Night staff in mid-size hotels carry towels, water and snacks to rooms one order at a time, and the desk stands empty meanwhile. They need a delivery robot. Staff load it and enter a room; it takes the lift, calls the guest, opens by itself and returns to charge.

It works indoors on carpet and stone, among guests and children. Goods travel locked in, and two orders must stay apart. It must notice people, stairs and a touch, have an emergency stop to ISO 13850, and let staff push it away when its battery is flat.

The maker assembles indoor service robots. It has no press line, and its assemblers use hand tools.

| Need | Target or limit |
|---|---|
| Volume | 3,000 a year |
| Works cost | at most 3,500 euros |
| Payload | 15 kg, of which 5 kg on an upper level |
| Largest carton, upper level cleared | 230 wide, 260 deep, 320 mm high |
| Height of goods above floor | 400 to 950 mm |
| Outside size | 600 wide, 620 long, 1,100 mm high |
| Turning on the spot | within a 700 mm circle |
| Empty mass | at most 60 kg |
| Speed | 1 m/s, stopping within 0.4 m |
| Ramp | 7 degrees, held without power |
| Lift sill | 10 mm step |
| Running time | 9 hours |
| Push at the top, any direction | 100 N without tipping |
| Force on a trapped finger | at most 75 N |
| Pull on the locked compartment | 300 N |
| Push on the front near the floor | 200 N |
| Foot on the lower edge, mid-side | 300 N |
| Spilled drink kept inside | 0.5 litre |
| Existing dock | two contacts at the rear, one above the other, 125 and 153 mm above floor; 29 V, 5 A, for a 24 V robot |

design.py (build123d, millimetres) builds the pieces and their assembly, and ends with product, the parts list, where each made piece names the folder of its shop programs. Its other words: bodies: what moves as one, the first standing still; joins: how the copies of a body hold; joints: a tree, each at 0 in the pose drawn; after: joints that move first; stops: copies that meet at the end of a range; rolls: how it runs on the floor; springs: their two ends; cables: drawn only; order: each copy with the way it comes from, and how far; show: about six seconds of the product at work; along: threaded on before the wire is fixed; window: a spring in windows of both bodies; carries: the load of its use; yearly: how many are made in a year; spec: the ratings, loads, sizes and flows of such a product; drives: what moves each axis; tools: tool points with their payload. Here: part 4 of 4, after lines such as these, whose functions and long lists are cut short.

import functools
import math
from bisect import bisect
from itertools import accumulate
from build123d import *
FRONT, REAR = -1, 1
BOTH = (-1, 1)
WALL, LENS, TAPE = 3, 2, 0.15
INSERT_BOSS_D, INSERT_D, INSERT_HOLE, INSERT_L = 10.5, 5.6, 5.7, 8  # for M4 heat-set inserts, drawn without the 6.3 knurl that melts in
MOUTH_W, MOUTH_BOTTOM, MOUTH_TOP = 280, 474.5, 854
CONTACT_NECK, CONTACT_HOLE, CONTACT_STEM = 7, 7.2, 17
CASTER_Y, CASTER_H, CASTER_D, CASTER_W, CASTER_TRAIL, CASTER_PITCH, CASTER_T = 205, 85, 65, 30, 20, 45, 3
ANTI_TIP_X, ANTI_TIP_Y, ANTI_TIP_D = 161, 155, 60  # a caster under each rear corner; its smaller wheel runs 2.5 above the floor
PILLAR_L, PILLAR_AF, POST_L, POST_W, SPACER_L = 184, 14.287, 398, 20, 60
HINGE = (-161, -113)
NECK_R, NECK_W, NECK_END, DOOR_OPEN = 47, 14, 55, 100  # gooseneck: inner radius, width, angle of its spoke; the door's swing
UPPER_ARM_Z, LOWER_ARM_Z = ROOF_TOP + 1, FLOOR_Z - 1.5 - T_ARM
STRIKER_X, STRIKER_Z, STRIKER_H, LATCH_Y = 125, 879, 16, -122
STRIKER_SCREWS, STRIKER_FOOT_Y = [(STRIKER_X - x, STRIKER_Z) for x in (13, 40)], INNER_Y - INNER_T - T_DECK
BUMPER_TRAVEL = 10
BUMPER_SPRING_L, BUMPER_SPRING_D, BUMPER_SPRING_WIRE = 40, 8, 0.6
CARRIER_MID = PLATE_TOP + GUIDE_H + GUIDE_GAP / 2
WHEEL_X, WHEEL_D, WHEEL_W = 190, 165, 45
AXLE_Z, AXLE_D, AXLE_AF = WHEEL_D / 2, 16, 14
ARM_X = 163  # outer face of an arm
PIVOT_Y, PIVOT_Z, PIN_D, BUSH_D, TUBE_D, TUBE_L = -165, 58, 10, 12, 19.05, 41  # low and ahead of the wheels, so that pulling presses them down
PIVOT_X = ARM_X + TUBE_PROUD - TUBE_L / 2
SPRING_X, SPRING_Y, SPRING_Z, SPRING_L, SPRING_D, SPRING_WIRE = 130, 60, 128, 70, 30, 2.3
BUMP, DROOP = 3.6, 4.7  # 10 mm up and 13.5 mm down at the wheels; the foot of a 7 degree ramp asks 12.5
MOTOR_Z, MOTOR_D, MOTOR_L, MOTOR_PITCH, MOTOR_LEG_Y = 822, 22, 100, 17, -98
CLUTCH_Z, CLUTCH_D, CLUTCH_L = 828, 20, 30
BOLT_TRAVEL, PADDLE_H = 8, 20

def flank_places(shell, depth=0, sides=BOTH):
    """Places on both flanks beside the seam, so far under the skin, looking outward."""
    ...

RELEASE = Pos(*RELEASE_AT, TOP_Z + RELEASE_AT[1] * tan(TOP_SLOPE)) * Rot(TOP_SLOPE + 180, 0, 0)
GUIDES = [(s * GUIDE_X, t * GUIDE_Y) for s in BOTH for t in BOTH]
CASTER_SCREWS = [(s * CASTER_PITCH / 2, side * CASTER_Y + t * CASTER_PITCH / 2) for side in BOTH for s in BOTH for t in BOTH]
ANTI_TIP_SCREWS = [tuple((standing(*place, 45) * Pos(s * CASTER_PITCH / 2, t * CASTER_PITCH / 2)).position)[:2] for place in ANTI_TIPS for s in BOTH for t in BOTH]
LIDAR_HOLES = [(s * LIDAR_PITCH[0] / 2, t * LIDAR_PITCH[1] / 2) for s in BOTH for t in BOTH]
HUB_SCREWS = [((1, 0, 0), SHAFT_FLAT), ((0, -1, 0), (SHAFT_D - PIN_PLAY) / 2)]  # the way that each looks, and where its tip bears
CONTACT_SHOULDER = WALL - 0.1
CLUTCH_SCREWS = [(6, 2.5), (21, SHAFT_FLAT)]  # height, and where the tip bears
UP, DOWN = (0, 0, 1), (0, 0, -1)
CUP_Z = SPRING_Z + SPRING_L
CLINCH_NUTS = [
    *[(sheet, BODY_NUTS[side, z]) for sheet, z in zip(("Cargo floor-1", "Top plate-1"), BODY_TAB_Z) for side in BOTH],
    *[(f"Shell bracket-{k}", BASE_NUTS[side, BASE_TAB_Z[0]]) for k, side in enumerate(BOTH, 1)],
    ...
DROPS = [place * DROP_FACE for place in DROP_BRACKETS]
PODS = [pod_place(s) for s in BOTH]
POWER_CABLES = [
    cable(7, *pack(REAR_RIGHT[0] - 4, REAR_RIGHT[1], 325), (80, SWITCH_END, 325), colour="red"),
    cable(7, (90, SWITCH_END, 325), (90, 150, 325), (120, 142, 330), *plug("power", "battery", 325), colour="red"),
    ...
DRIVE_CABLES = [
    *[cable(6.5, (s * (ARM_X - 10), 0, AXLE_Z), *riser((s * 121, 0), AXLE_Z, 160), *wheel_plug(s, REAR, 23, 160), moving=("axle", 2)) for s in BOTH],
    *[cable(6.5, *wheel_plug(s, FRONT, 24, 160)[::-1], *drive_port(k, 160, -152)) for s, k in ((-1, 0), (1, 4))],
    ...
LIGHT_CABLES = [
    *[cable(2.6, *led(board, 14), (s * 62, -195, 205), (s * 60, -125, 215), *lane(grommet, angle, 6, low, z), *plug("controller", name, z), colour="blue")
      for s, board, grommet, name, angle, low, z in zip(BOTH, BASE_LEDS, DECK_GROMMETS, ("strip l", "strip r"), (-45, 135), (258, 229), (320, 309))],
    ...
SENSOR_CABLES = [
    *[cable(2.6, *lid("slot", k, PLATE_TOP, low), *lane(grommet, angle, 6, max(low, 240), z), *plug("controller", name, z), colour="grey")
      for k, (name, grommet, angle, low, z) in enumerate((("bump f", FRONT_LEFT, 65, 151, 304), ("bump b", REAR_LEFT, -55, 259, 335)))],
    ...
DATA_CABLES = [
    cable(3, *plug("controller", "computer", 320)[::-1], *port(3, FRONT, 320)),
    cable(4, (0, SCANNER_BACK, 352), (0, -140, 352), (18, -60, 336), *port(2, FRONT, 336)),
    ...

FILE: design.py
# ---------------------------------------------------------------- the product

WHITE, BLACK, TINTED, LIT = "#f4f4f2 plastic", "#232426 plastic", "#333a42 plastic", "#19d8f0 plastic"
ZINC, ALU = "zinc steel", "aluminium"
STEEL, STRONG_STEEL, SHEET_ALU, BAR_STEEL = "mild steel S235", "structural steel S355", "aluminium 5052-H32", "free-cutting steel 11SMnPb30"
HUB_MOTOR = "6.5 inch brushless hub servo motor 24 V 150 W, 5 N m rated, 12 N m peak, with Hall sensors, 1024-line encoder and spring-applied brake 24 V 5 N m, slim plug"
CASTER = "swivel castor 65 x 30, polyurethane, 400 N, plate 60 x 60"
ANTI_TIP = "swivel castor 60 x 30, polyurethane, 400 N, plate 60 x 60"
DOOR_MOTOR = "geared DC motor 22 mm 24 V 10 W, 500:1, 2 N m, with encoder and suppression"
LATCH = "solenoid bolt lock 24 V 8 W, 8 mm stroke, sprung, with manual release"
SONAR = "ultrasonic distance sensor 5 V 0.1 W with horn and plug"


def thread(d, start, end, male=False, pitch=None):
    return {"male": male, "d": d, "pitch": pitch or {3: 0.5, 4: 0.7, 5: 0.8, 6: 1, 8: 1.25}[d], "from": start, "to": end}


def made(folder, material, finish, **words):
    return {"folder": folder, "material": material, "finish": finish, **words}


def bought(name, material, finish, grams, **words):
    return {"bought": name, "material": material, "finish": finish, "grams": grams, **words}


def named(piece, first, last=None):
    """Copies 1 to first of a piece, or first to last."""
    return [f"{piece}-{k}" for k in (range(1, first + 1) if last is None else range(first, last + 1))]


def put(copies, way=None, travel=40, **words):
    step = {"put": [copies] if isinstance(copies, str) else copies, **words}
    return {**step, "from": way, "travel": travel} if way else step


def aside(name, steps, way=None, travel=40, **words):
    """A group that is built aside and then put in."""
    return [{"group": name, "steps": steps}, put(f"@{name}", way, travel, **words)]


FORE, AFT = (0, -1, 0), (0, 1, 0)
SIDES = [(1, -1, "left"), (2, 1, "right")]
STANDARD = {
    "ISO7380 M6x16": ("Pillar foot screw", "Pillar head screw", "Post screw"),
    "ISO7380 M6x10": ("Caster screw with thread lock", "Shell bracket screw", "Pivot bracket screw with thread lock"),
    "ISO7380 M4x20": ("Guide screw",),
    "ISO7380 M4x12": ("Door screw", "Striker screw"),
    "ISO7380 M4x10": ("Strap screw", "Brace screw", "Base shell screw", "Body shell screw", "Back screw", "Pod screw", "Spacer screw", "Top cover screw",
                      "Motor bracket screw with thread lock", "Flank screw"),
    "ISO7380 M4x8": ("Drive screw with thread lock", "Latch screw", "Switch bracket screw", "P-clip screw"),
    "ISO7380 M3x8": ("Scanner screw", "Door motor screw", "Flank strap screw"),
    "ISO7380 M3x6": ("Chassis sensor screw", "Board screw", "Deck screw", "Drop sensor screw", "Top plate screw", "Splice screw with nylon patch", "Scanner cover screw"),
    "ISO4762 M8x130": ("Spring bolt",), "ISO4032 M8": ("Spring lock nut",), "ISO4032 M5": ("Contact nut",), "ISO4035 M16x1.5": ("Axle nut with thread lock",),
    "ISO4762 M5x10": ("Door stop screw",), "ISO7040 M5": ("Door stop nut",), "ISO7089 M4": ("Back washer",),
    "ISO4026 M4x6": ("Set screw with thread lock", "Hub set screw with thread lock"), "DIN6799 8": ("Pivot clip",), "DIN6799 6": ("Hinge clip",),
    "TAPPING 2.9x9.5": ("Base LED screw", "Camera screw", "Ultrasonic screw"), "TAPPING 2.9x22": ("Fan screw",),
    "CLINCH M4": ("Clinch nut",), "STANDOFF M3x12": ("Standoff",), "STANDOFF M4x12": ("Flank standoff",), "FOOT 20x4": ("Bump buffer",),
    "ISO7089 M5": ("Contact washer",), "DIN137 M5": ("Contact spring washer",), "JACK 5.5x2.1": ("Charging socket",), "ISO4035 M8x1": ("Socket nut",),
}
PIECES = {
    "Base front shell": made("base_front", "ABS", WHITE), "Base rear shell": made("base_rear", "ABS", WHITE),
    "Body front shell": made("body_front", "ABS", WHITE), "Body rear shell": made("body_rear", "ABS", WHITE),
    "Door skin": made("door_skin", "ABS", WHITE), "Door inner panel": made("door_panel", "ABS", WHITE),
    "Top cover": made("top_cover", "ABS", "#2e2c28 plastic"), "Side pod": made("side_pod", "ABS", WHITE),
    "Cargo liner": made("cargo_liner", "ABS", "light grey plastic"), "Liner sill": made("liner_sill", "ABS", "light grey plastic"),
    "Base panel": made("base_panel", "PC", TINTED), "Door oval": made("door_oval", "PC", "#1f2c55 plastic"),
    "Camera window": made("camera_window", "PC", "#34466e plastic"),
    "Pod window A": made("pod_window_a", "PC", "#232a3c plastic"), "Pod window B": made("pod_window_b", "PC", "#232a3c plastic"),
    "Light strip left": made("light_strip_left", "PC", LIT), "Light strip right": made("light_strip_right", "PC", LIT),
    "Door band lens": made("door_band", "PC", LIT), "Side band lens A": made("side_band_a", "PC", LIT), "Side band lens B": made("side_band_b", "PC", LIT),
    "Bumper": made("bumper", "rubber EPDM", "black rubber"), "Bumper carrier": made("bumper_carrier", "ABS", BLACK),
    "Bumper guide": made("bumper_guide", "acetal (POM)", WHITE), "Bumper splice": made("bumper_splice", STEEL, ZINC),
    "Door gasket": made("door_gasket", "foam", "black foam"), "Liner seal": made("liner_seal", "foam", "black foam"), "Battery pad": made("battery_pad", "foam", "black foam"),
    "Bottom plate": made("bottom_plate", STEEL, "dark grey paint"), "Middle deck": made("middle_deck", STEEL, ZINC),
    "Cargo floor": made("cargo_floor", SHEET_ALU, ALU), "Top plate": made("top_plate", SHEET_ALU, ALU), "Shelf": made("shelf", SHEET_ALU, "light grey paint"),
    "Back brace": made("back_brace", STEEL, ZINC), "Shell bracket": made("shell_bracket", STEEL, ZINC),
    "Battery tray": made("battery_tray", STEEL, ZINC), "Battery strap": made("battery_strap", STEEL, ZINC),
    "Scanner bracket": made("scanner_bracket", STEEL, ZINC), "Scanner cover": made("scanner_cover", STEEL, "white paint"), "Pivot bracket": made("pivot_bracket", STEEL, ZINC),
    "Suspension arm left": made("arm_left", STRONG_STEEL, ZINC), "Suspension arm right": made("arm_right", STRONG_STEEL, ZINC),
    "Door hinge": made("door_hinge", STRONG_STEEL, ZINC), "Motor bracket": made("motor_bracket", STEEL, ZINC), "Striker": made("striker", STRONG_STEEL, ZINC),
    "Drop sensor bracket": made("drop_bracket", STEEL, ZINC), "Switch bracket": made("switch_bracket", STEEL, ZINC), "Flank strap": made("flank_strap", STEEL, ZINC),
    "Cross tube": made("cross_tube", STEEL, ZINC), "Door hub": made("door_hub", STEEL, ZINC),
    "Pillar": made("pillar", BAR_STEEL, ZINC), "Post": made("post", "aluminium 6063-T6", ALU),
    "Pivot tube": made("pivot_tube", STEEL, ZINC), "Pivot pin": made("pivot_pin", "stainless steel 303", "stainless steel"),
    "Hinge pin": made("hinge_pin", "stainless steel 303", "stainless steel"), "Door shaft": made("door_shaft", "stainless steel 303", "stainless steel"),
    "Spring cup": made("spring_cup", "aluminium 6061-T6", ALU), "Spring seat": made("spring_seat", "aluminium 6061-T6", ALU),
    "Charging contact": made("charging_contact", "brass C360", "nickel", threads=[thread(5, (0, 0, -CONTACT_STEM), (0, 0, -CONTACT_SHOULDER - 2), True)]),
    "Wheel spring": made("wheel_spring", "spring steel", "blackened steel"), "Bumper spring": made("bumper_spring", "stainless steel 304", "stainless steel"),
    "LED board": made("led_board", "FR4", "white plastic"), "Controller board": made("controller_board", "FR4", "green plastic"),
    "Power board": made("power_board", "FR4", "green plastic"),
    "Hub motor stator": bought(HUB_MOTOR, "steel", "steel", 1400, threads=[thread(AXLE_D, (0, 0, ARM_X - WHEEL_X - 17), (0, 0, ARM_X - WHEEL_X - 3), True, 1.5)]),
    "Hub motor rotor": bought(HUB_MOTOR, "aluminium", "dark grey paint", 1100), "Hub motor bearing": bought(HUB_MOTOR, "steel", "steel", 39),
    "Hub motor brake": bought(HUB_MOTOR, "steel", "blackened steel", 430), "Hub motor brake disc": bought(HUB_MOTOR, "bakelite", "brown plastic", 15),
    "Tyre": bought(HUB_MOTOR, "rubber", "black rubber", 380),
    "Caster plate": bought(CASTER, "steel", "blackened steel", 130),
    "Caster fork": bought(CASTER, "steel", "blackened steel", 160), "Caster wheel": bought(CASTER, "polyurethane", "#7085a8 plastic", 110),
    "Anti-tip caster plate": bought(ANTI_TIP, "steel", "blackened steel", 130),
    "Anti-tip caster fork": bought(ANTI_TIP, "steel", "blackened steel", 160), "Anti-tip caster wheel": bought(ANTI_TIP, "polyurethane", "#7085a8 plastic", 90),
    "Wheel plug": bought("slim in-line plug and socket 13 mm, keyed, 3 x 15 A and 11 x 2 A", "plastic", BLACK, 12),
    "P-clip": bought("P-clip 13 x 12 for M4", "steel", ZINC, 5),
    "Pivot bush": bought("flanged polymer bush 10 x 12 x 10", "PA6", "dark grey plastic", 1),
    "Hinge bush": bought("flanged polymer bush 8 x 10 x 4", "PA6", "dark grey plastic", 0.3),
    "Droop buffer": bought("hollow rubber buffer 40 x 10", "rubber", "black rubber", 14),
    "Door buffer": bought("rubber sleeve 11.5 x 8.2 x 5", "rubber", "black rubber", 0.3), "Grommet": bought("slit rubber grommet 22 x 16 for 3 mm sheet", "rubber", "black rubber", 2.5),
    "Cable tie": bought("cable tie 3.6 x 100", "PA6", BLACK, 0.4), "Cable clip": bought("self-adhesive cable clip for 2.5 mm", "PA6", BLACK, 0.3),
    "Liner plug": bought("blanking plug for a 9 mm hole", "LDPE", "light grey plastic", 0.2), "Release plug": bought("blanking plug for a 9 mm hole", "LDPE", BLACK, 0.2),
    **{f"{host} insert": bought("heat-set insert M4 x 8, knurl 6.3, for a 5.6 hole", "brass", "brass", 1, threads=[thread(4, (0, 0, 0), (0, 0, -INSERT_L))]) for host in ("Liner", "Door", "Pod")},
    "Low liner foot": bought("self-adhesive rubber foot 16 x 7", "rubber", "black rubber", 2), "High liner foot": bought("self-adhesive rubber foot 16 x 10", "rubber", "black rubber", 2),
    "Battery": bought("LiFePO4 battery pack 24 V 32 Ah with protection board, coulomb counter and CAN port, 30 A fuse, thermistor, socket and charging port",
                      "plastic", "#1d62c4 plastic", 7250),
    "Wheel drive": bought("dual servo drive 24 V 2 x 15 A, CAN, with a 2 A brake output", "aluminium", "black paint", 450),
    "Computer": bought("fanless navigation computer 12 V 20 W", "aluminium", "dark grey paint", 750),
    "Safety relay": bought("two-channel safety relay 24 V 2 W with instant and delayed contacts", "plastic", "yellow plastic", 190),
    "Contactor": bought("DC contactor 24 V 40 A with coil diode", "plastic", BLACK, 110),
    "Inertial unit": bought("six-axis inertial sensor 5 V 0.2 W", "aluminium", "red paint", 25),
    "Speaker": bought("boxed loudspeaker 8 ohm 3 W", "plastic", BLACK, 70), "Radio module": bought("Wi-Fi, 4G and lift radio module 5 V 2 W with antennas", "plastic", BLACK, 70),
    "Laser scanner": bought("2D lidar scanner 270 degrees 10 m, 12 V 3 W", "plastic", "#101012 plastic", 160, threads=[thread(3, (x, y, 0), (x, y, 8)) for x, y in LIDAR_HOLES]),
    "Depth camera": bought("USB depth camera 5 V 2 W", "aluminium", "black paint", 45),
    "Ultrasonic sensor": bought(SONAR, "plastic", "#9a9ca4 plastic", 14), "Ultrasonic transducer": bought(SONAR, "aluminium", "black paint", 2),
    "Pod range sensor": bought("time-of-flight range sensor 5 V 0.5 W, serial output", "plastic", BLACK, 25),
    "Bumper sensor": bought("slot photoelectric sensor 5 V 0.1 W, push-pull output", "plastic", BLACK, 5),
    "Bumper edge switch": bought("self-adhesive membrane pressure strip 280 x 14, with 8k2 end resistor", "PET", BLACK, 6),
    "Door edge switch": bought("self-adhesive membrane pressure strip 455 x 13, with 8k2 end resistor", "PET", "light grey plastic", 9),
    "Drop sensor": bought("infrared time-of-flight drop sensor 5 V 0.1 W, range 1.3 m, pulse output", "plastic", BLACK, 8),
    "Door LED strip": bought("flexible COB LED strip 12 V 1.7 W, 8 x 340, ice blue, with plug", "plastic", LIT, 6),
    "Side LED strip": bought("flexible COB LED strip 12 V 0.75 W, 8 x 145, ice blue, with plug", "plastic", LIT, 3),
    "Door end switch": bought("inductive proximity sensor 5 V 0.1 W, range 4 mm, push-pull output", "plastic", "blue plastic", 4),
    "Touchscreen": bought("10.1 inch touchscreen with cover glass, 12 V 5 W", "glass", "#15171c plastic", 620),
    "Fan": bought("fan 80 x 15, 12 V 1.5 W, with plug", "plastic", BLACK, 55),
    "Door motor": bought(DOOR_MOTOR, "steel", "steel", 190, threads=[thread(3, (s * MOTOR_PITCH / 2, 0, 0), (s * MOTOR_PITCH / 2, 0, -7)) for s in BOTH]),
    "Door motor shaft": bought(DOOR_MOTOR, "steel", "steel", 9),
    "Slip clutch": bought("slip clutch 3 N m, bores 6 and 8", "steel", "brass", 58, threads=[thread(4, (CLUTCH_D / 2, 0, z), (tip + 1, 0, z)) for z, tip in CLUTCH_SCREWS]),
    "Latch solenoid": bought(LATCH, "steel", ZINC, 120), "Latch bolt": bought(LATCH, "steel", "steel", 16),
    "Main switch": bought("rotary main switch 22 mm, two-pole, 24 V 32 A", "plastic", BLACK, 50, threads=[thread(22, (0, 0, -14), (0, 0, 0), True, 1.5)]),
    "Emergency stop button": bought("latching emergency stop button 22 mm, 2 NC, 24 V 3 A", "plastic", "red plastic", 50, threads=[thread(22, (0, 0, -14), (0, 0, 0), True, 1.5)]),
    "Brake release button": bought("guarded momentary push button 22 mm, 1 NO, 24 V 3 A", "plastic", BLACK, 35, threads=[thread(22, (0, 0, -14), (0, 0, 0), True, 1.5)]),
    "Panel nut": bought("panel nut M22x1.5", "brass", "nickel", 9, threads=[thread(22, (0, 0, 0), (0, 0, 5), pitch=1.5)]),
    "Ring terminal": bought("crimp ring terminal M5, 1.5 mm2", "copper", "tin", 1.5),
    "Slot nut": bought("T-slot nut M3 for 20 x 20 profile", "steel", ZINC, 2, threads=[thread(3, (0, 0, 1), (0, 0, -3.4))]),
    "Spacer": bought("hexagon spacer M4 x 60, female at both ends", "brass", "brass", 25,
                     threads=[thread(4, (0, 0, 0), (0, 0, 10)), thread(4, (0, 0, SPACER_L), (0, 0, SPACER_L - 10))]),
    **{name: {"bought": size} for size, names in STANDARD.items() for name in names},
}


def hub_motor(k):
    return [f"Hub motor stator-{k}", f"Hub motor brake-{k}", f"Hub motor rotor-{k}", f"Hub motor brake disc-{k}", f"Tyre-{k}", *named("Hub motor bearing", 2 * k - 1, 2 * k)]


def clinched(sheet):
    """The clinch nuts of a sheet, with the side that each is pressed in from."""
    nuts = [(host, place) for host, places in CLINCH_NUTS for place in places]
    return [(f"Clinch nut-{k}", tuple(round(v, 4) for v in Plane(place).z_dir)) for k, (host, place) in enumerate(nuts, 1) if host == sheet]


def clinch_steps(sheet):
    return [put(sheet), *[put(nut, way, 15) for nut, way in clinched(sheet)]]


def arm_steps(k, s, hand):
    out, inward = (s, 0, 0), (-s, 0, 0)
    return aside(f"{hand} arm", [put(f"Suspension arm {hand}-1"), put(f"Pivot tube-{k}", inward)], out)


def bush_steps(k, s, _):
    return [put(f"Pivot bush-{2 * k - 1}", (-s, 0, 0)), put(f"Pivot bush-{2 * k}", (s, 0, 0))]


def wheel_steps(k, s, _):
    inward = (-s, 0, 0)
    return [put(f"Pivot pin-{k}", inward, 60), put(f"Pivot clip-{k}", DOWN, 20), put(hub_motor(k), DOWN, 110), put(f"Axle nut with thread lock-{k}", inward, 25),
            *aside(f"wheel plug {k}", [put(f"P-clip-{k}"), put(f"Wheel plug-{k}", AFT)], UP), put(f"P-clip screw-{k}", UP)]


def drop_steps(k, beam):
    return aside(f"drop sensor {k}", [put(f"Drop sensor bracket-{k}"), put(f"Drop sensor-{k}", beam), put(named("Drop sensor screw", 2 * k - 1, 2 * k), beam)], UP)


def flank_screw_steps(shell):
    first = 1 if shell == "base" else 5
    return [put(f"Flank screw-{k}", tuple(Plane(place).z_dir), 20) for k, place in enumerate(flank_places(shell), first)]


def pod_steps(k, s, hand):
    inward = tuple(-Plane(PODS[k - 1]).z_dir)
    return [*aside(f"{hand} pod", [put(f"Side pod-{k}"), put(named("Pod insert", 2 * k - 1, 2 * k), inward, 15),
                                   put(f"Pod range sensor-{k}", inward, 50),
                                   put(f"Pod window A-{k}", (0, s, 0)), put(f"Pod window B-{k}", (0, -s, 0))], (s, 0, 0)),
            put(named("Pod screw", 2 * k - 1, 2 * k), inward, 15)]


# Service: casters and wheels come out downward. Each base shell has six screws, and draws straight off under the body. Behind the front one lie camera,
#   sonar, LED boards and wheel plugs; behind the rear one fuse, power board and computer, and with strap and shell bracket off, the battery comes out.
#   What is on a shell has its own plug. A dead robot's door is freed through the plugged hole in the top cover. The cover lifts with its
#   spacers, whose screws lie behind the liner's plugs.
ORDER = [
    put("Bottom plate-1"), put(named("Pillar", 8), UP), put(named("Pillar foot screw", 8), DOWN),
    *[step for copy in named("Shell bracket", 2) for step in aside(copy.lower(), clinch_steps(copy), UP)], put(named("Shell bracket screw", 4), UP),
    *[put([f"Caster plate-{k}", f"Caster fork-{k}", f"Caster wheel-{k}"], DOWN) for k in (1, 2)],
    *[put([f"Caster screw with thread lock-{k}" for k, (x, _) in enumerate(CASTER_SCREWS, 1) if s * x > 0], path=[(0, 0, -11), (s * 30, 0, 0)]) for s in BOTH],
    *[put([f"Anti-tip caster {part}-{k}" for part in ("plate", "fork", "wheel")], DOWN) for k in (1, 2)],
    *[put(f"Caster screw with thread lock-{k}", DOWN, 11) for k, _ in enumerate(ANTI_TIP_SCREWS, len(CASTER_SCREWS) + 1)],
    put(named("Pivot bracket", 2) + named("Bump buffer", 2), DOWN), put(named("Pivot bracket screw with thread lock", 4), DOWN),
    *aside("swing axle", [*aside("welded axle", [put("Cross tube-1"), *[step for side in SIDES for step in arm_steps(*side)]]), *[step for side in SIDES for step in bush_steps(*side)]],
           path=[(0, 0, -25), (0, -60, 0), (0, 0, -80)]),
    *[step for side in SIDES for step in wheel_steps(*side)],
    *[put(f"Droop buffer-{k}", (-s, 0, 0), 45) for k, s, _ in SIDES], put(named("Spring seat", 2), UP), put(named("Wheel spring", 2), UP), put(named("Spring cup", 2), UP),
    put(named("Spring bolt", 2), UP, 140), put(named("Spring lock nut", 2), DOWN),
    put(named("Bumper guide", 4), UP),
    *aside("bumper", [put(named("Bumper carrier", 2)), put(named("Bumper splice", 2), DOWN), put(named("Splice screw with nylon patch", 8), UP),
                      *[put(f"Bumper edge switch-{k}", (s, 0, 0)) for k, s, _ in SIDES], put("Bumper-1", UP)], UP, 230),
    put(named("Bumper spring", 4), UP), put(named("Bumper guide", 5, 8), UP), put(named("Guide screw", 8), UP),
    *[put(f"Bumper sensor-{k}", path=[(0, 0, 0.8), (s * 9, 0, 0), (0, 0, 50)]) for k, s, _ in SIDES],
    put(named("Chassis sensor screw", 4), UP),
    put("Battery tray-1", UP), put("Battery-1", UP),
    *aside("battery strap", [put("Battery strap-1"), put("Battery pad-1", DOWN, 170)], UP, 170), put(named("Strap screw", 4), UP),
    put("Wheel drive-1", UP), put(named("Drive screw with thread lock", 4), UP),
    *aside("middle deck", [
        *clinch_steps("Middle deck-1"), put(named("Standoff", 8), DOWN),
        put(["Controller board-1", "Power board-1"], UP), put(named("Board screw", 8), UP),
        put(["Computer-1", "Safety relay-1", "Contactor-1", "Inertial unit-1", *named("Speaker", 2)], UP),
        *[step for k, place in enumerate(DROPS, 1) for step in drop_steps(k, tuple(Plane(place).z_dir))], put(named("Drop sensor screw", 7, 12), UP),
        *aside("scanner", [put("Scanner bracket-1"), put("Laser scanner-1", UP), put(named("Scanner screw", 4), DOWN)], UP),
        *aside("switch bracket", [put("Switch bracket-1"), put(["Main switch-1", "Charging socket-1"], AFT, 60), put(["Panel nut-1", "Socket nut-1"], FORE, 50)], UP),
        put(named("Deck screw", 16) + named("Switch bracket screw", 2), UP), put("Scanner cover-1", UP, 100), put(named("Scanner cover screw", 2), AFT, 120),
        put(named("Pillar", 9, 12), UP), put(named("Pillar foot screw", 9, 12), DOWN)], UP, 110),
    put(named("Pillar head screw", 8), UP), put(named("Grommet", 4), UP), put(named("Cable tie", 4), in_place="tied"),
    *aside("cargo floor", [
        *clinch_steps("Cargo floor-1"), put("Hinge bush-1", UP),
        put(named("Post", 4), UP), put(named("Post screw", 4), DOWN)], UP),
    put(named("Pillar head screw", 9, 12), UP), put(named("Slot nut", 4), UP, 215),
    *[step for k, s, _ in SIDES for step in (*aside(f"flank strap {k}", [put(f"Flank strap-{k}"), put(named("Flank standoff", 2 * k - 1, 2 * k), (-s, 0, 0))], (s, 0, 0)),
                                             put(named("Flank strap screw", 2 * k - 1, 2 * k), (s, 0, 0)))],
    *aside("top plate", [
        *clinch_steps("Top plate-1"),
        put(["Hinge bush-2", "Radio module-1", *named("Door end switch", 2)], UP), put(["Latch solenoid-1", "Latch bolt-1"], UP),
        put(named("Top plate screw", 6) + named("Latch screw", 2), UP), put(named("Spacer", 4), UP), put(named("Spacer screw", 4), DOWN)], UP),
    put(named("Post screw", 6, 8), UP),
    *aside("door hinge", [*aside("welded hinge", [put("Door hinge-1"), put("Door hub-1", UP)]), put(named("Cable clip", 2), UP)], FORE, 140), put(["Post screw-5", "Hinge pin-1"], UP), put("Hinge clip-1", (-1, 0, 0), 20),
    *[step for k, way, back in ((1, DOWN, UP), (2, UP, DOWN)) for step in (put(f"Door stop screw-{k}", way), put(f"Door stop nut-{k}", back), put(f"Door buffer-{k}", way))],
    *aside("door drive", [
        *clinch_steps("Motor bracket-1"), put(["Door motor-1", "Door motor shaft-1"], DOWN), put(named("Door motor screw", 2), UP),
        put("Slip clutch-1", UP), put("Door shaft-1", UP), put(named("Set screw with thread lock", 2), (1, 0, 0), 15)], path=[(0, 0, -25), (-50, 0, 0)]),
    put(named("Motor bracket screw with thread lock", 2), UP), *[put(f"Hub set screw with thread lock-{k}", way, 10) for k, (way, _) in enumerate(HUB_SCREWS, 1)],
    put(named("Grommet", 5, 8), UP), put(named("Cable tie", 5, 8), in_place="tied"),
    *aside("body front", [
        put("Body front shell-1"), put(["Camera window-1", "Door gasket-1", "Door edge switch-1"], FORE), put("Depth camera-2", AFT, 25), put(named("Camera screw", 3, 4), AFT, 15),
        *[put(f"Side LED strip-{k}", (s, 0, 0)) for k, s, _ in SIDES], *[step for side in SIDES for step in pod_steps(*side)]], FORE, 260),
    put(named("Body shell screw", 4), FORE),
    *aside("door", [
        put("Door skin-1"), put(named("Door insert", 10), AFT), put("Door LED strip-1", FORE, 60), put("Door band lens-1", FORE, 60), put("Door oval-1", FORE),
        put("Striker-1", AFT), put("Door inner panel-1", AFT, 80),
        put(named("Door screw", 5, 8) + named("Striker screw", 2), AFT)], FORE, 100, aside={"Latch bolt-1": (-BOLT_TRAVEL, 0, 0)}),
    put(named("Door screw", 4), AFT),  # in service, with the door open
    *aside("liner", [put("Cargo liner-1"), put(named("Liner insert", 2), AFT), put(named("Low liner foot", 2) + named("High liner foot", 2), DOWN),
                     put("Liner sill-1", FORE), put("Liner seal-1", FORE), put(named("Liner plug", 4), DOWN, 15), put("Shelf-1", path=[(0, 0, 3), (0, -320, 0)])], AFT, 350),
    *aside("back brace", clinch_steps("Back brace-1"), AFT), put(named("Brace screw", 6), AFT),
    *aside("body rear", [put("Body rear shell-1"), put(["Emergency stop button-1", "Brake release button-1"], AFT, 60), put(named("Panel nut", 2, 3), FORE, 50),
                         *[put(f"Side LED strip-{k + 2}", (s, 0, 0)) for k, s, _ in SIDES]], AFT, 260),
    put("Back washer-1", AFT), put([*named("Body shell screw", 5, 8), "Back screw-1"], AFT), *flank_screw_steps("body"),
    *[put([f"Side band lens A-{k}", f"Side band lens B-{k}"], (s, 0, 0)) for k, s, _ in SIDES],
    put("Top cover-1", UP, 60), put(named("Top cover screw", 4), UP, 70), put("Touchscreen-1", UP), put("Release plug-1", tuple(-Plane(RELEASE).z_dir), 15),
    *aside("base front", [
        put("Base front shell-1"), put(["Light strip left-1", "Light strip right-1"], FORE),
        put([*named("LED board", 2), "Depth camera-1"], AFT), put(["Ultrasonic sensor-1", "Ultrasonic transducer-1"], AFT),
        put(named("Base LED screw", 4) + named("Camera screw", 2) + named("Ultrasonic screw", 2), AFT)], FORE, 280),
    put(named("Base shell screw", 4), FORE), put("Base panel-1", FORE, 100),
    *aside("base rear", [
        put("Base rear shell-1"), put("Fan-1", FORE), put(["Ultrasonic sensor-2", "Ultrasonic transducer-2"], FORE),
        put(named("Fan screw", 4) + named("Ultrasonic screw", 3, 4), FORE), put(named("Charging contact", 2), AFT),
        *[put(copies, FORE) for copies in (named("Contact washer", 2), named("Contact nut", 2), named("Ring terminal", 2), named("Contact spring washer", 2), named("Contact nut", 3, 4))]], AFT, 280),
    put(named("Base shell screw", 5, 8), AFT), *flank_screw_steps("base"),
]

product = {
    "name": "Hotel delivery robot",
    "yearly": 3000,
    "pieces": PIECES,

    "bodies": {
        "frame": ["Bottom plate-1"],
        "axle": ["Cross tube-1", *[f"Suspension arm {hand}-1" for _, _, hand in SIDES], *named("Pivot tube", 2), *named("Pivot bush", 4), *named("Spring seat", 2),
                 *hub_motor(1)[:2], *hub_motor(2)[:2], *named("Axle nut with thread lock", 2)],
        **{f"{hand} wheel": hub_motor(k)[2:] for k, _, hand in SIDES},
        "front fork": ["Caster fork-1"], "rear fork": ["Caster fork-2"], "front caster": ["Caster wheel-1"], "rear caster": ["Caster wheel-2"],
        **{f"{hand} anti-tip {part}": [f"Anti-tip caster {part}-{k}"] for k, _, hand in SIDES for part in ("fork", "wheel")},
        "bumper": ["Bumper-1", *named("Bumper carrier", 2), *named("Bumper splice", 2), *named("Splice screw with nylon patch", 8), *named("Bumper edge switch", 2)],
        "bolt": ["Latch bolt-1"],
        "door": ["Door hinge-1", "Door skin-1", "Door inner panel-1", "Door band lens-1", "Door oval-1", "Striker-1", "Door shaft-1", "Slip clutch-1", "Door motor shaft-1",
                 "Hinge pin-1", "Hinge clip-1", *named("Set screw with thread lock", 2), *named("Door insert", 10), *named("Door screw", 8), "Door LED strip-1",
                 *named("Striker screw", 2), "Door hub-1", *named("Hub set screw with thread lock", 2), *named("Cable clip", 2)],
    },
    # "glue" is double-sided tape on lenses, windows, screen, strips, foam, feet and clips, and adhesive on the rest
    # A cable tie grips its bundle and only bears on its grommet
    "joins": [
        *[[tube, f"Suspension arm {hand}-1", "weld"] for k, _, hand in SIDES for tube in (f"Pivot tube-{k}", "Cross tube-1")], ["Door hub-1", "Door hinge-1", "weld"],
        *[[f"Pivot bush-{k}", f"Pivot tube-{(k + 1) // 2}", "press"] for k in range(1, 5)],
        *[[copy, "Bottom plate-1", "glue"] for copy in named("Droop buffer", 2) + named("Bump buffer", 2)],
        *[[copy, "Bumper-1", "glue"] for copy in named("Bumper carrier", 2)],
        *[[copy, "Bumper carrier-1", "glue"] for copy in named("Bumper edge switch", 2)],
        ["Battery pad-1", "Battery strap-1", "glue"], *[[f"Wheel plug-{k}", f"P-clip-{k}", "clamp"] for k in (1, 2)],
        *[[f"Flank standoff-{k}", f"Flank strap-{(k + 1) // 2}", "press"] for k in range(1, 5)],
        *[[nut, sheet, "press"] for sheet in dict(CLINCH_NUTS) for nut, _ in clinched(sheet)],
        *[[copy, "Middle deck-1", "press"] for copy in named("Standoff", 8) + named("Grommet", 4)],
        *[[copy, "Cargo floor-1", "press"] for copy in [*named("Grommet", 5, 6), "Hinge bush-1"]],
        *[[copy, "Top plate-1", "press"] for copy in [*named("Grommet", 7, 8), "Hinge bush-2"]],
        *[[f"Cable tie-{k}", f"Grommet-{k}", "rests"] for k in range(1, 9)],
        *[[f"Door buffer-{k}", f"Door stop screw-{k}", "press"] for k in (1, 2)],
        *[[copy, "Door hinge-1", "glue"] for copy in named("Cable clip", 2)],
        *[[copy, "Base front shell-1", "glue"] for copy in ("Base panel-1", "Light strip left-1", "Light strip right-1")],
        *[[copy, "Body front shell-1", "glue"] for copy in ("Camera window-1", "Door gasket-1", "Door edge switch-1", "Side band lens A-2", "Side band lens B-1", *named("Side LED strip", 2))],
        *[[copy, "Body rear shell-1", "glue"] for copy in ("Side band lens A-1", "Side band lens B-2", *named("Side LED strip", 3, 4))],
        *[[copy, "Door skin-1", "glue"] for copy in ("Door band lens-1", "Door oval-1", "Door LED strip-1")],
        *[[copy, "Door skin-1", "press"] for copy in named("Door insert", 10)],
        *[[copy, "Cargo liner-1", "press"] for copy in named("Liner insert", 2)],
        *[[copy, "Cargo liner-1", "snap"] for copy in named("Liner plug", 4)],
        *[[copy, "Cargo liner-1", "glue"] for copy in ["Liner sill-1", "Liner seal-1", *named("Low liner foot", 2), *named("High liner foot", 2)]],
        *[[f"Pod insert-{k}", f"Side pod-{(k + 1) // 2}", "press"] for k in range(1, 5)],
        *[[f"{piece}-{k}", f"Side pod-{k}", "glue"] for piece in ("Pod window A", "Pod window B", "Pod range sensor") for k in (1, 2)],
        ["Touchscreen-1", "Top cover-1", "glue"], ["Release plug-1", "Top cover-1", "snap"], ["Shelf-1", "Cargo liner-1", "rests"],
    ],
    "joints": [
        {"name": "suspension", "type": "hinge", "on": "frame", "moves": "axle", "at": [PIVOT_X, PIVOT_Y, PIVOT_Z], "axis": [1, 0, 0], "range": [-DROOP, BUMP]},
        *[{"name": f"{hand} wheel", "type": "hinge", "on": "axle", "moves": f"{hand} wheel", "at": [s * WHEEL_X, 0, AXLE_Z], "axis": [1, 0, 0]} for _, s, hand in SIDES],
        *[{"name": f"{end} swivel", "type": "hinge", "on": "frame", "moves": f"{end} fork", "at": [0, side * CASTER_Y, CASTER_H - 10], "axis": [0, 0, 1]}
          for end, side in (("front", FRONT), ("rear", REAR))],
        *[{"name": f"{end} caster", "type": "hinge", "on": f"{end} fork", "moves": f"{end} caster", "at": [0, side * CASTER_Y + CASTER_TRAIL, CASTER_D / 2], "axis": [1, 0, 0]}
          for end, side in (("front", FRONT), ("rear", REAR))],
        *[{"name": f"{hand} anti-tip swivel", "type": "hinge", "on": "frame", "moves": f"{hand} anti-tip fork", "at": [s * ANTI_TIP_X, ANTI_TIP_Y, CASTER_H - 10], "axis": [0, 0, 1]}
          for _, s, hand in SIDES],
        *[{"name": f"{hand} anti-tip wheel", "type": "hinge", "on": f"{hand} anti-tip fork", "moves": f"{hand} anti-tip wheel",
           "at": [s * ANTI_TIP_X, ANTI_TIP_Y + CASTER_TRAIL, CASTER_D / 2], "axis": [1, 0, 0]} for _, s, hand in SIDES],
        {"name": "bumper", "type": "slide", "on": "frame", "moves": "bumper", "at": [0, 0, CARRIER_MID], "axis": [0, 1, 0], "range": [-BUMPER_TRAVEL, BUMPER_TRAVEL]},
        {"name": "latch", "type": "slide", "on": "frame", "moves": "bolt", "at": [STRIKER_X, LATCH_Y, STRIKER_Z], "axis": [-1, 0, 0], "range": [0, BOLT_TRAVEL]},
        {"name": "door", "type": "hinge", "on": "frame", "moves": "door", "at": [*HINGE, UPPER_ARM_Z], "axis": [0, 0, -1], "range": [0, DOOR_OPEN], "after": {"latch": BOLT_TRAVEL}},
    ],
    "stops": [
        {"joint": "suspension", "at": -DROOP, "between": ["Suspension arm left-1", "Droop buffer-1"]},
        {"joint": "suspension", "at": BUMP, "between": ["Cross tube-1", "Bump buffer-1"]},
        {"joint": "door", "at": DOOR_OPEN, "between": ["Door hinge-1", "Door buffer-2"]},
        *[{"joint": "bumper", "at": way * BUMPER_TRAVEL, "between": ["Bumper carrier-1", "Bumper guide-1"]} for way in BOTH],
    ],
    "springs": [
        *[{"copy": f"Wheel spring-{k}", "from": ["axle", [s * SPRING_X, SPRING_Y, SPRING_Z]], "to": ["frame", [s * SPRING_X, SPRING_Y, CUP_Z]]} for k, s, _ in SIDES],
        *[{"copy": f"Bumper spring-{k}", "from": ["frame", [x, y - BUMPER_SPRING_L / 2, CARRIER_MID]], "to": ["bumper", [x, y + BUMPER_SPRING_L / 2, CARRIER_MID]], "window": True}
          for k, (x, y) in enumerate(GUIDES, 1)],
    ],
    "drives": [
        *[{"joint": f"{hand} wheel", "by": [f"Hub motor stator-{k}", f"Hub motor rotor-{k}"], "rated": 5, "peak": 12, "speed": 695, "brake": True} for k, _, hand in SIDES],
        {"joint": "door", "by": ["Door motor-1", "Door motor shaft-1"], "rated": 2, "peak": 3, "speed": 35},
        {"joint": "latch", "by": ["Latch solenoid-1", "Latch bolt-1"], "rated": 8, "peak": 12, "speed": 40},
    ],
    "rolls": {"along": [0, -1, 0], "wheels": [["left wheel", "Tyre-1"], ["right wheel", "Tyre-2"], ["front caster", "Caster wheel-1"], ["rear caster", "Caster wheel-2"]]},
    "tools": [{"on": "Cargo liner-1", "at": [0, 0, MOUTH_BOTTOM + WALL], "payload_kg": 15}],
    "carries": [{"on": ["Cargo liner-1"], "newtons": 100}, {"on": ["Shelf-1"], "newtons": 50}],
    # Rails: 24 V, 20 A from the battery through main switch and main fuse; 24 V, 15 A from there through the contactor to wheel drive and brakes;
    #   24 V, 5 A for controller and safety relay; 24 V, 2 A through the safety relay's instant contacts for door motor and latch;
    #   12 V, 5 A from the power board for touchscreen, scanner and the computer with all that it feeds: 2.85 A in silence, 3.35 A at full speech;
    #   12 V, 1 A (lights, fan), 5 V, 1 A (sensors) and 3.3 V from the controller board; 5 V by USB for cameras, radio and inertial unit;
    #   29 V, 5 A from the dock's contacts or the hand charger's socket, through a diode each and an 8 A fuse, to the battery's charging port:
    #   a flat or switched-off robot charges, and contacts and socket are dead from inside.
    # Battery: its coulomb counter reports charge, current and temperature by CAN, plug "gauge". The robot takes no job under 15 %, and shuts down at 10 %.
    # Hub motors with their Hall sensors and encoders: the wheel drive, one cable through each axle to its in-line plug; it takes its orders by CAN.
    # Brakes: the drive's brake output, through the resting contacts of a relay on the power board, plugs "coil l" and "coil r".
    # Brake release: while the button beside the stop button is held, that relay feeds both brakes from the battery's charging port or the hand charger,
    #   through a 2 A fuse, ahead of main switch, main fuse and contactor. A stopped or switched-off robot then rolls with about 15 N.
    # Door motor and its encoder: the controller's bridge, plug "door motor". It gives 0.9 N m, or 60 N on a child's finger beside the hinge, and 2.4 N m
    #   for the gasket only once the shut sensor sees the striker. The door creeps below 45 degrees, and opens again when the controller reads the
    #   jamb's pressure strip, plug "edge d", or a rise in the motor's current. Latch and lights: low-side switches. Fan: plug "fan".
    # Bumper, edge, drop, ultrasonic, pod and door end sensors: a plug and an input each on the controller.
    # Stop button: two channels to the safety relay. Its instant contacts cut door motor and latch, and tell the controller to brake;
    #   its delayed contacts drop the contactor, which cuts the wheel drive and lets the brakes close.
    # Scanner, cameras, touchscreen, radio, inertial unit, speakers and controller: the computer's sockets.
    # Each cable is one round sheath with all its cores, drawn without its plugs
    "cables": POWER_CABLES + DRIVE_CABLES + LIGHT_CABLES + SENSOR_CABLES + DATA_CABLES,
    "order": ORDER,
    "show": [{"move": {"roll": 600}, "seconds": 2}, {"light": True, "seconds": 0.4}, {"move": {"latch": BOLT_TRAVEL}, "seconds": 0.3},
             {"move": {"door": DOOR_OPEN}, "seconds": 2.5}, {"move": {"door": 0}, "seconds": 2}, {"move": {"latch": 0}, "seconds": 0.3},
             {"move": {"roll": 0}, "seconds": 1.5}],
    "spec": {"size": [530, 550, 995], "grams": 50500, "volts": 24, "watts": 70, "run_hours": 9,
             "loads": [{"on": "Bumper-1", "newtons": 200, "way": [0, 1, 0]}, {"joint": "door", "newton_metres": 3},
                       {"on": "Door skin-1", "newtons": 300, "way": [0, -1, 0], "at": [STRIKER_SCREWS[0][0], -190, STRIKER_Z]}]},
}
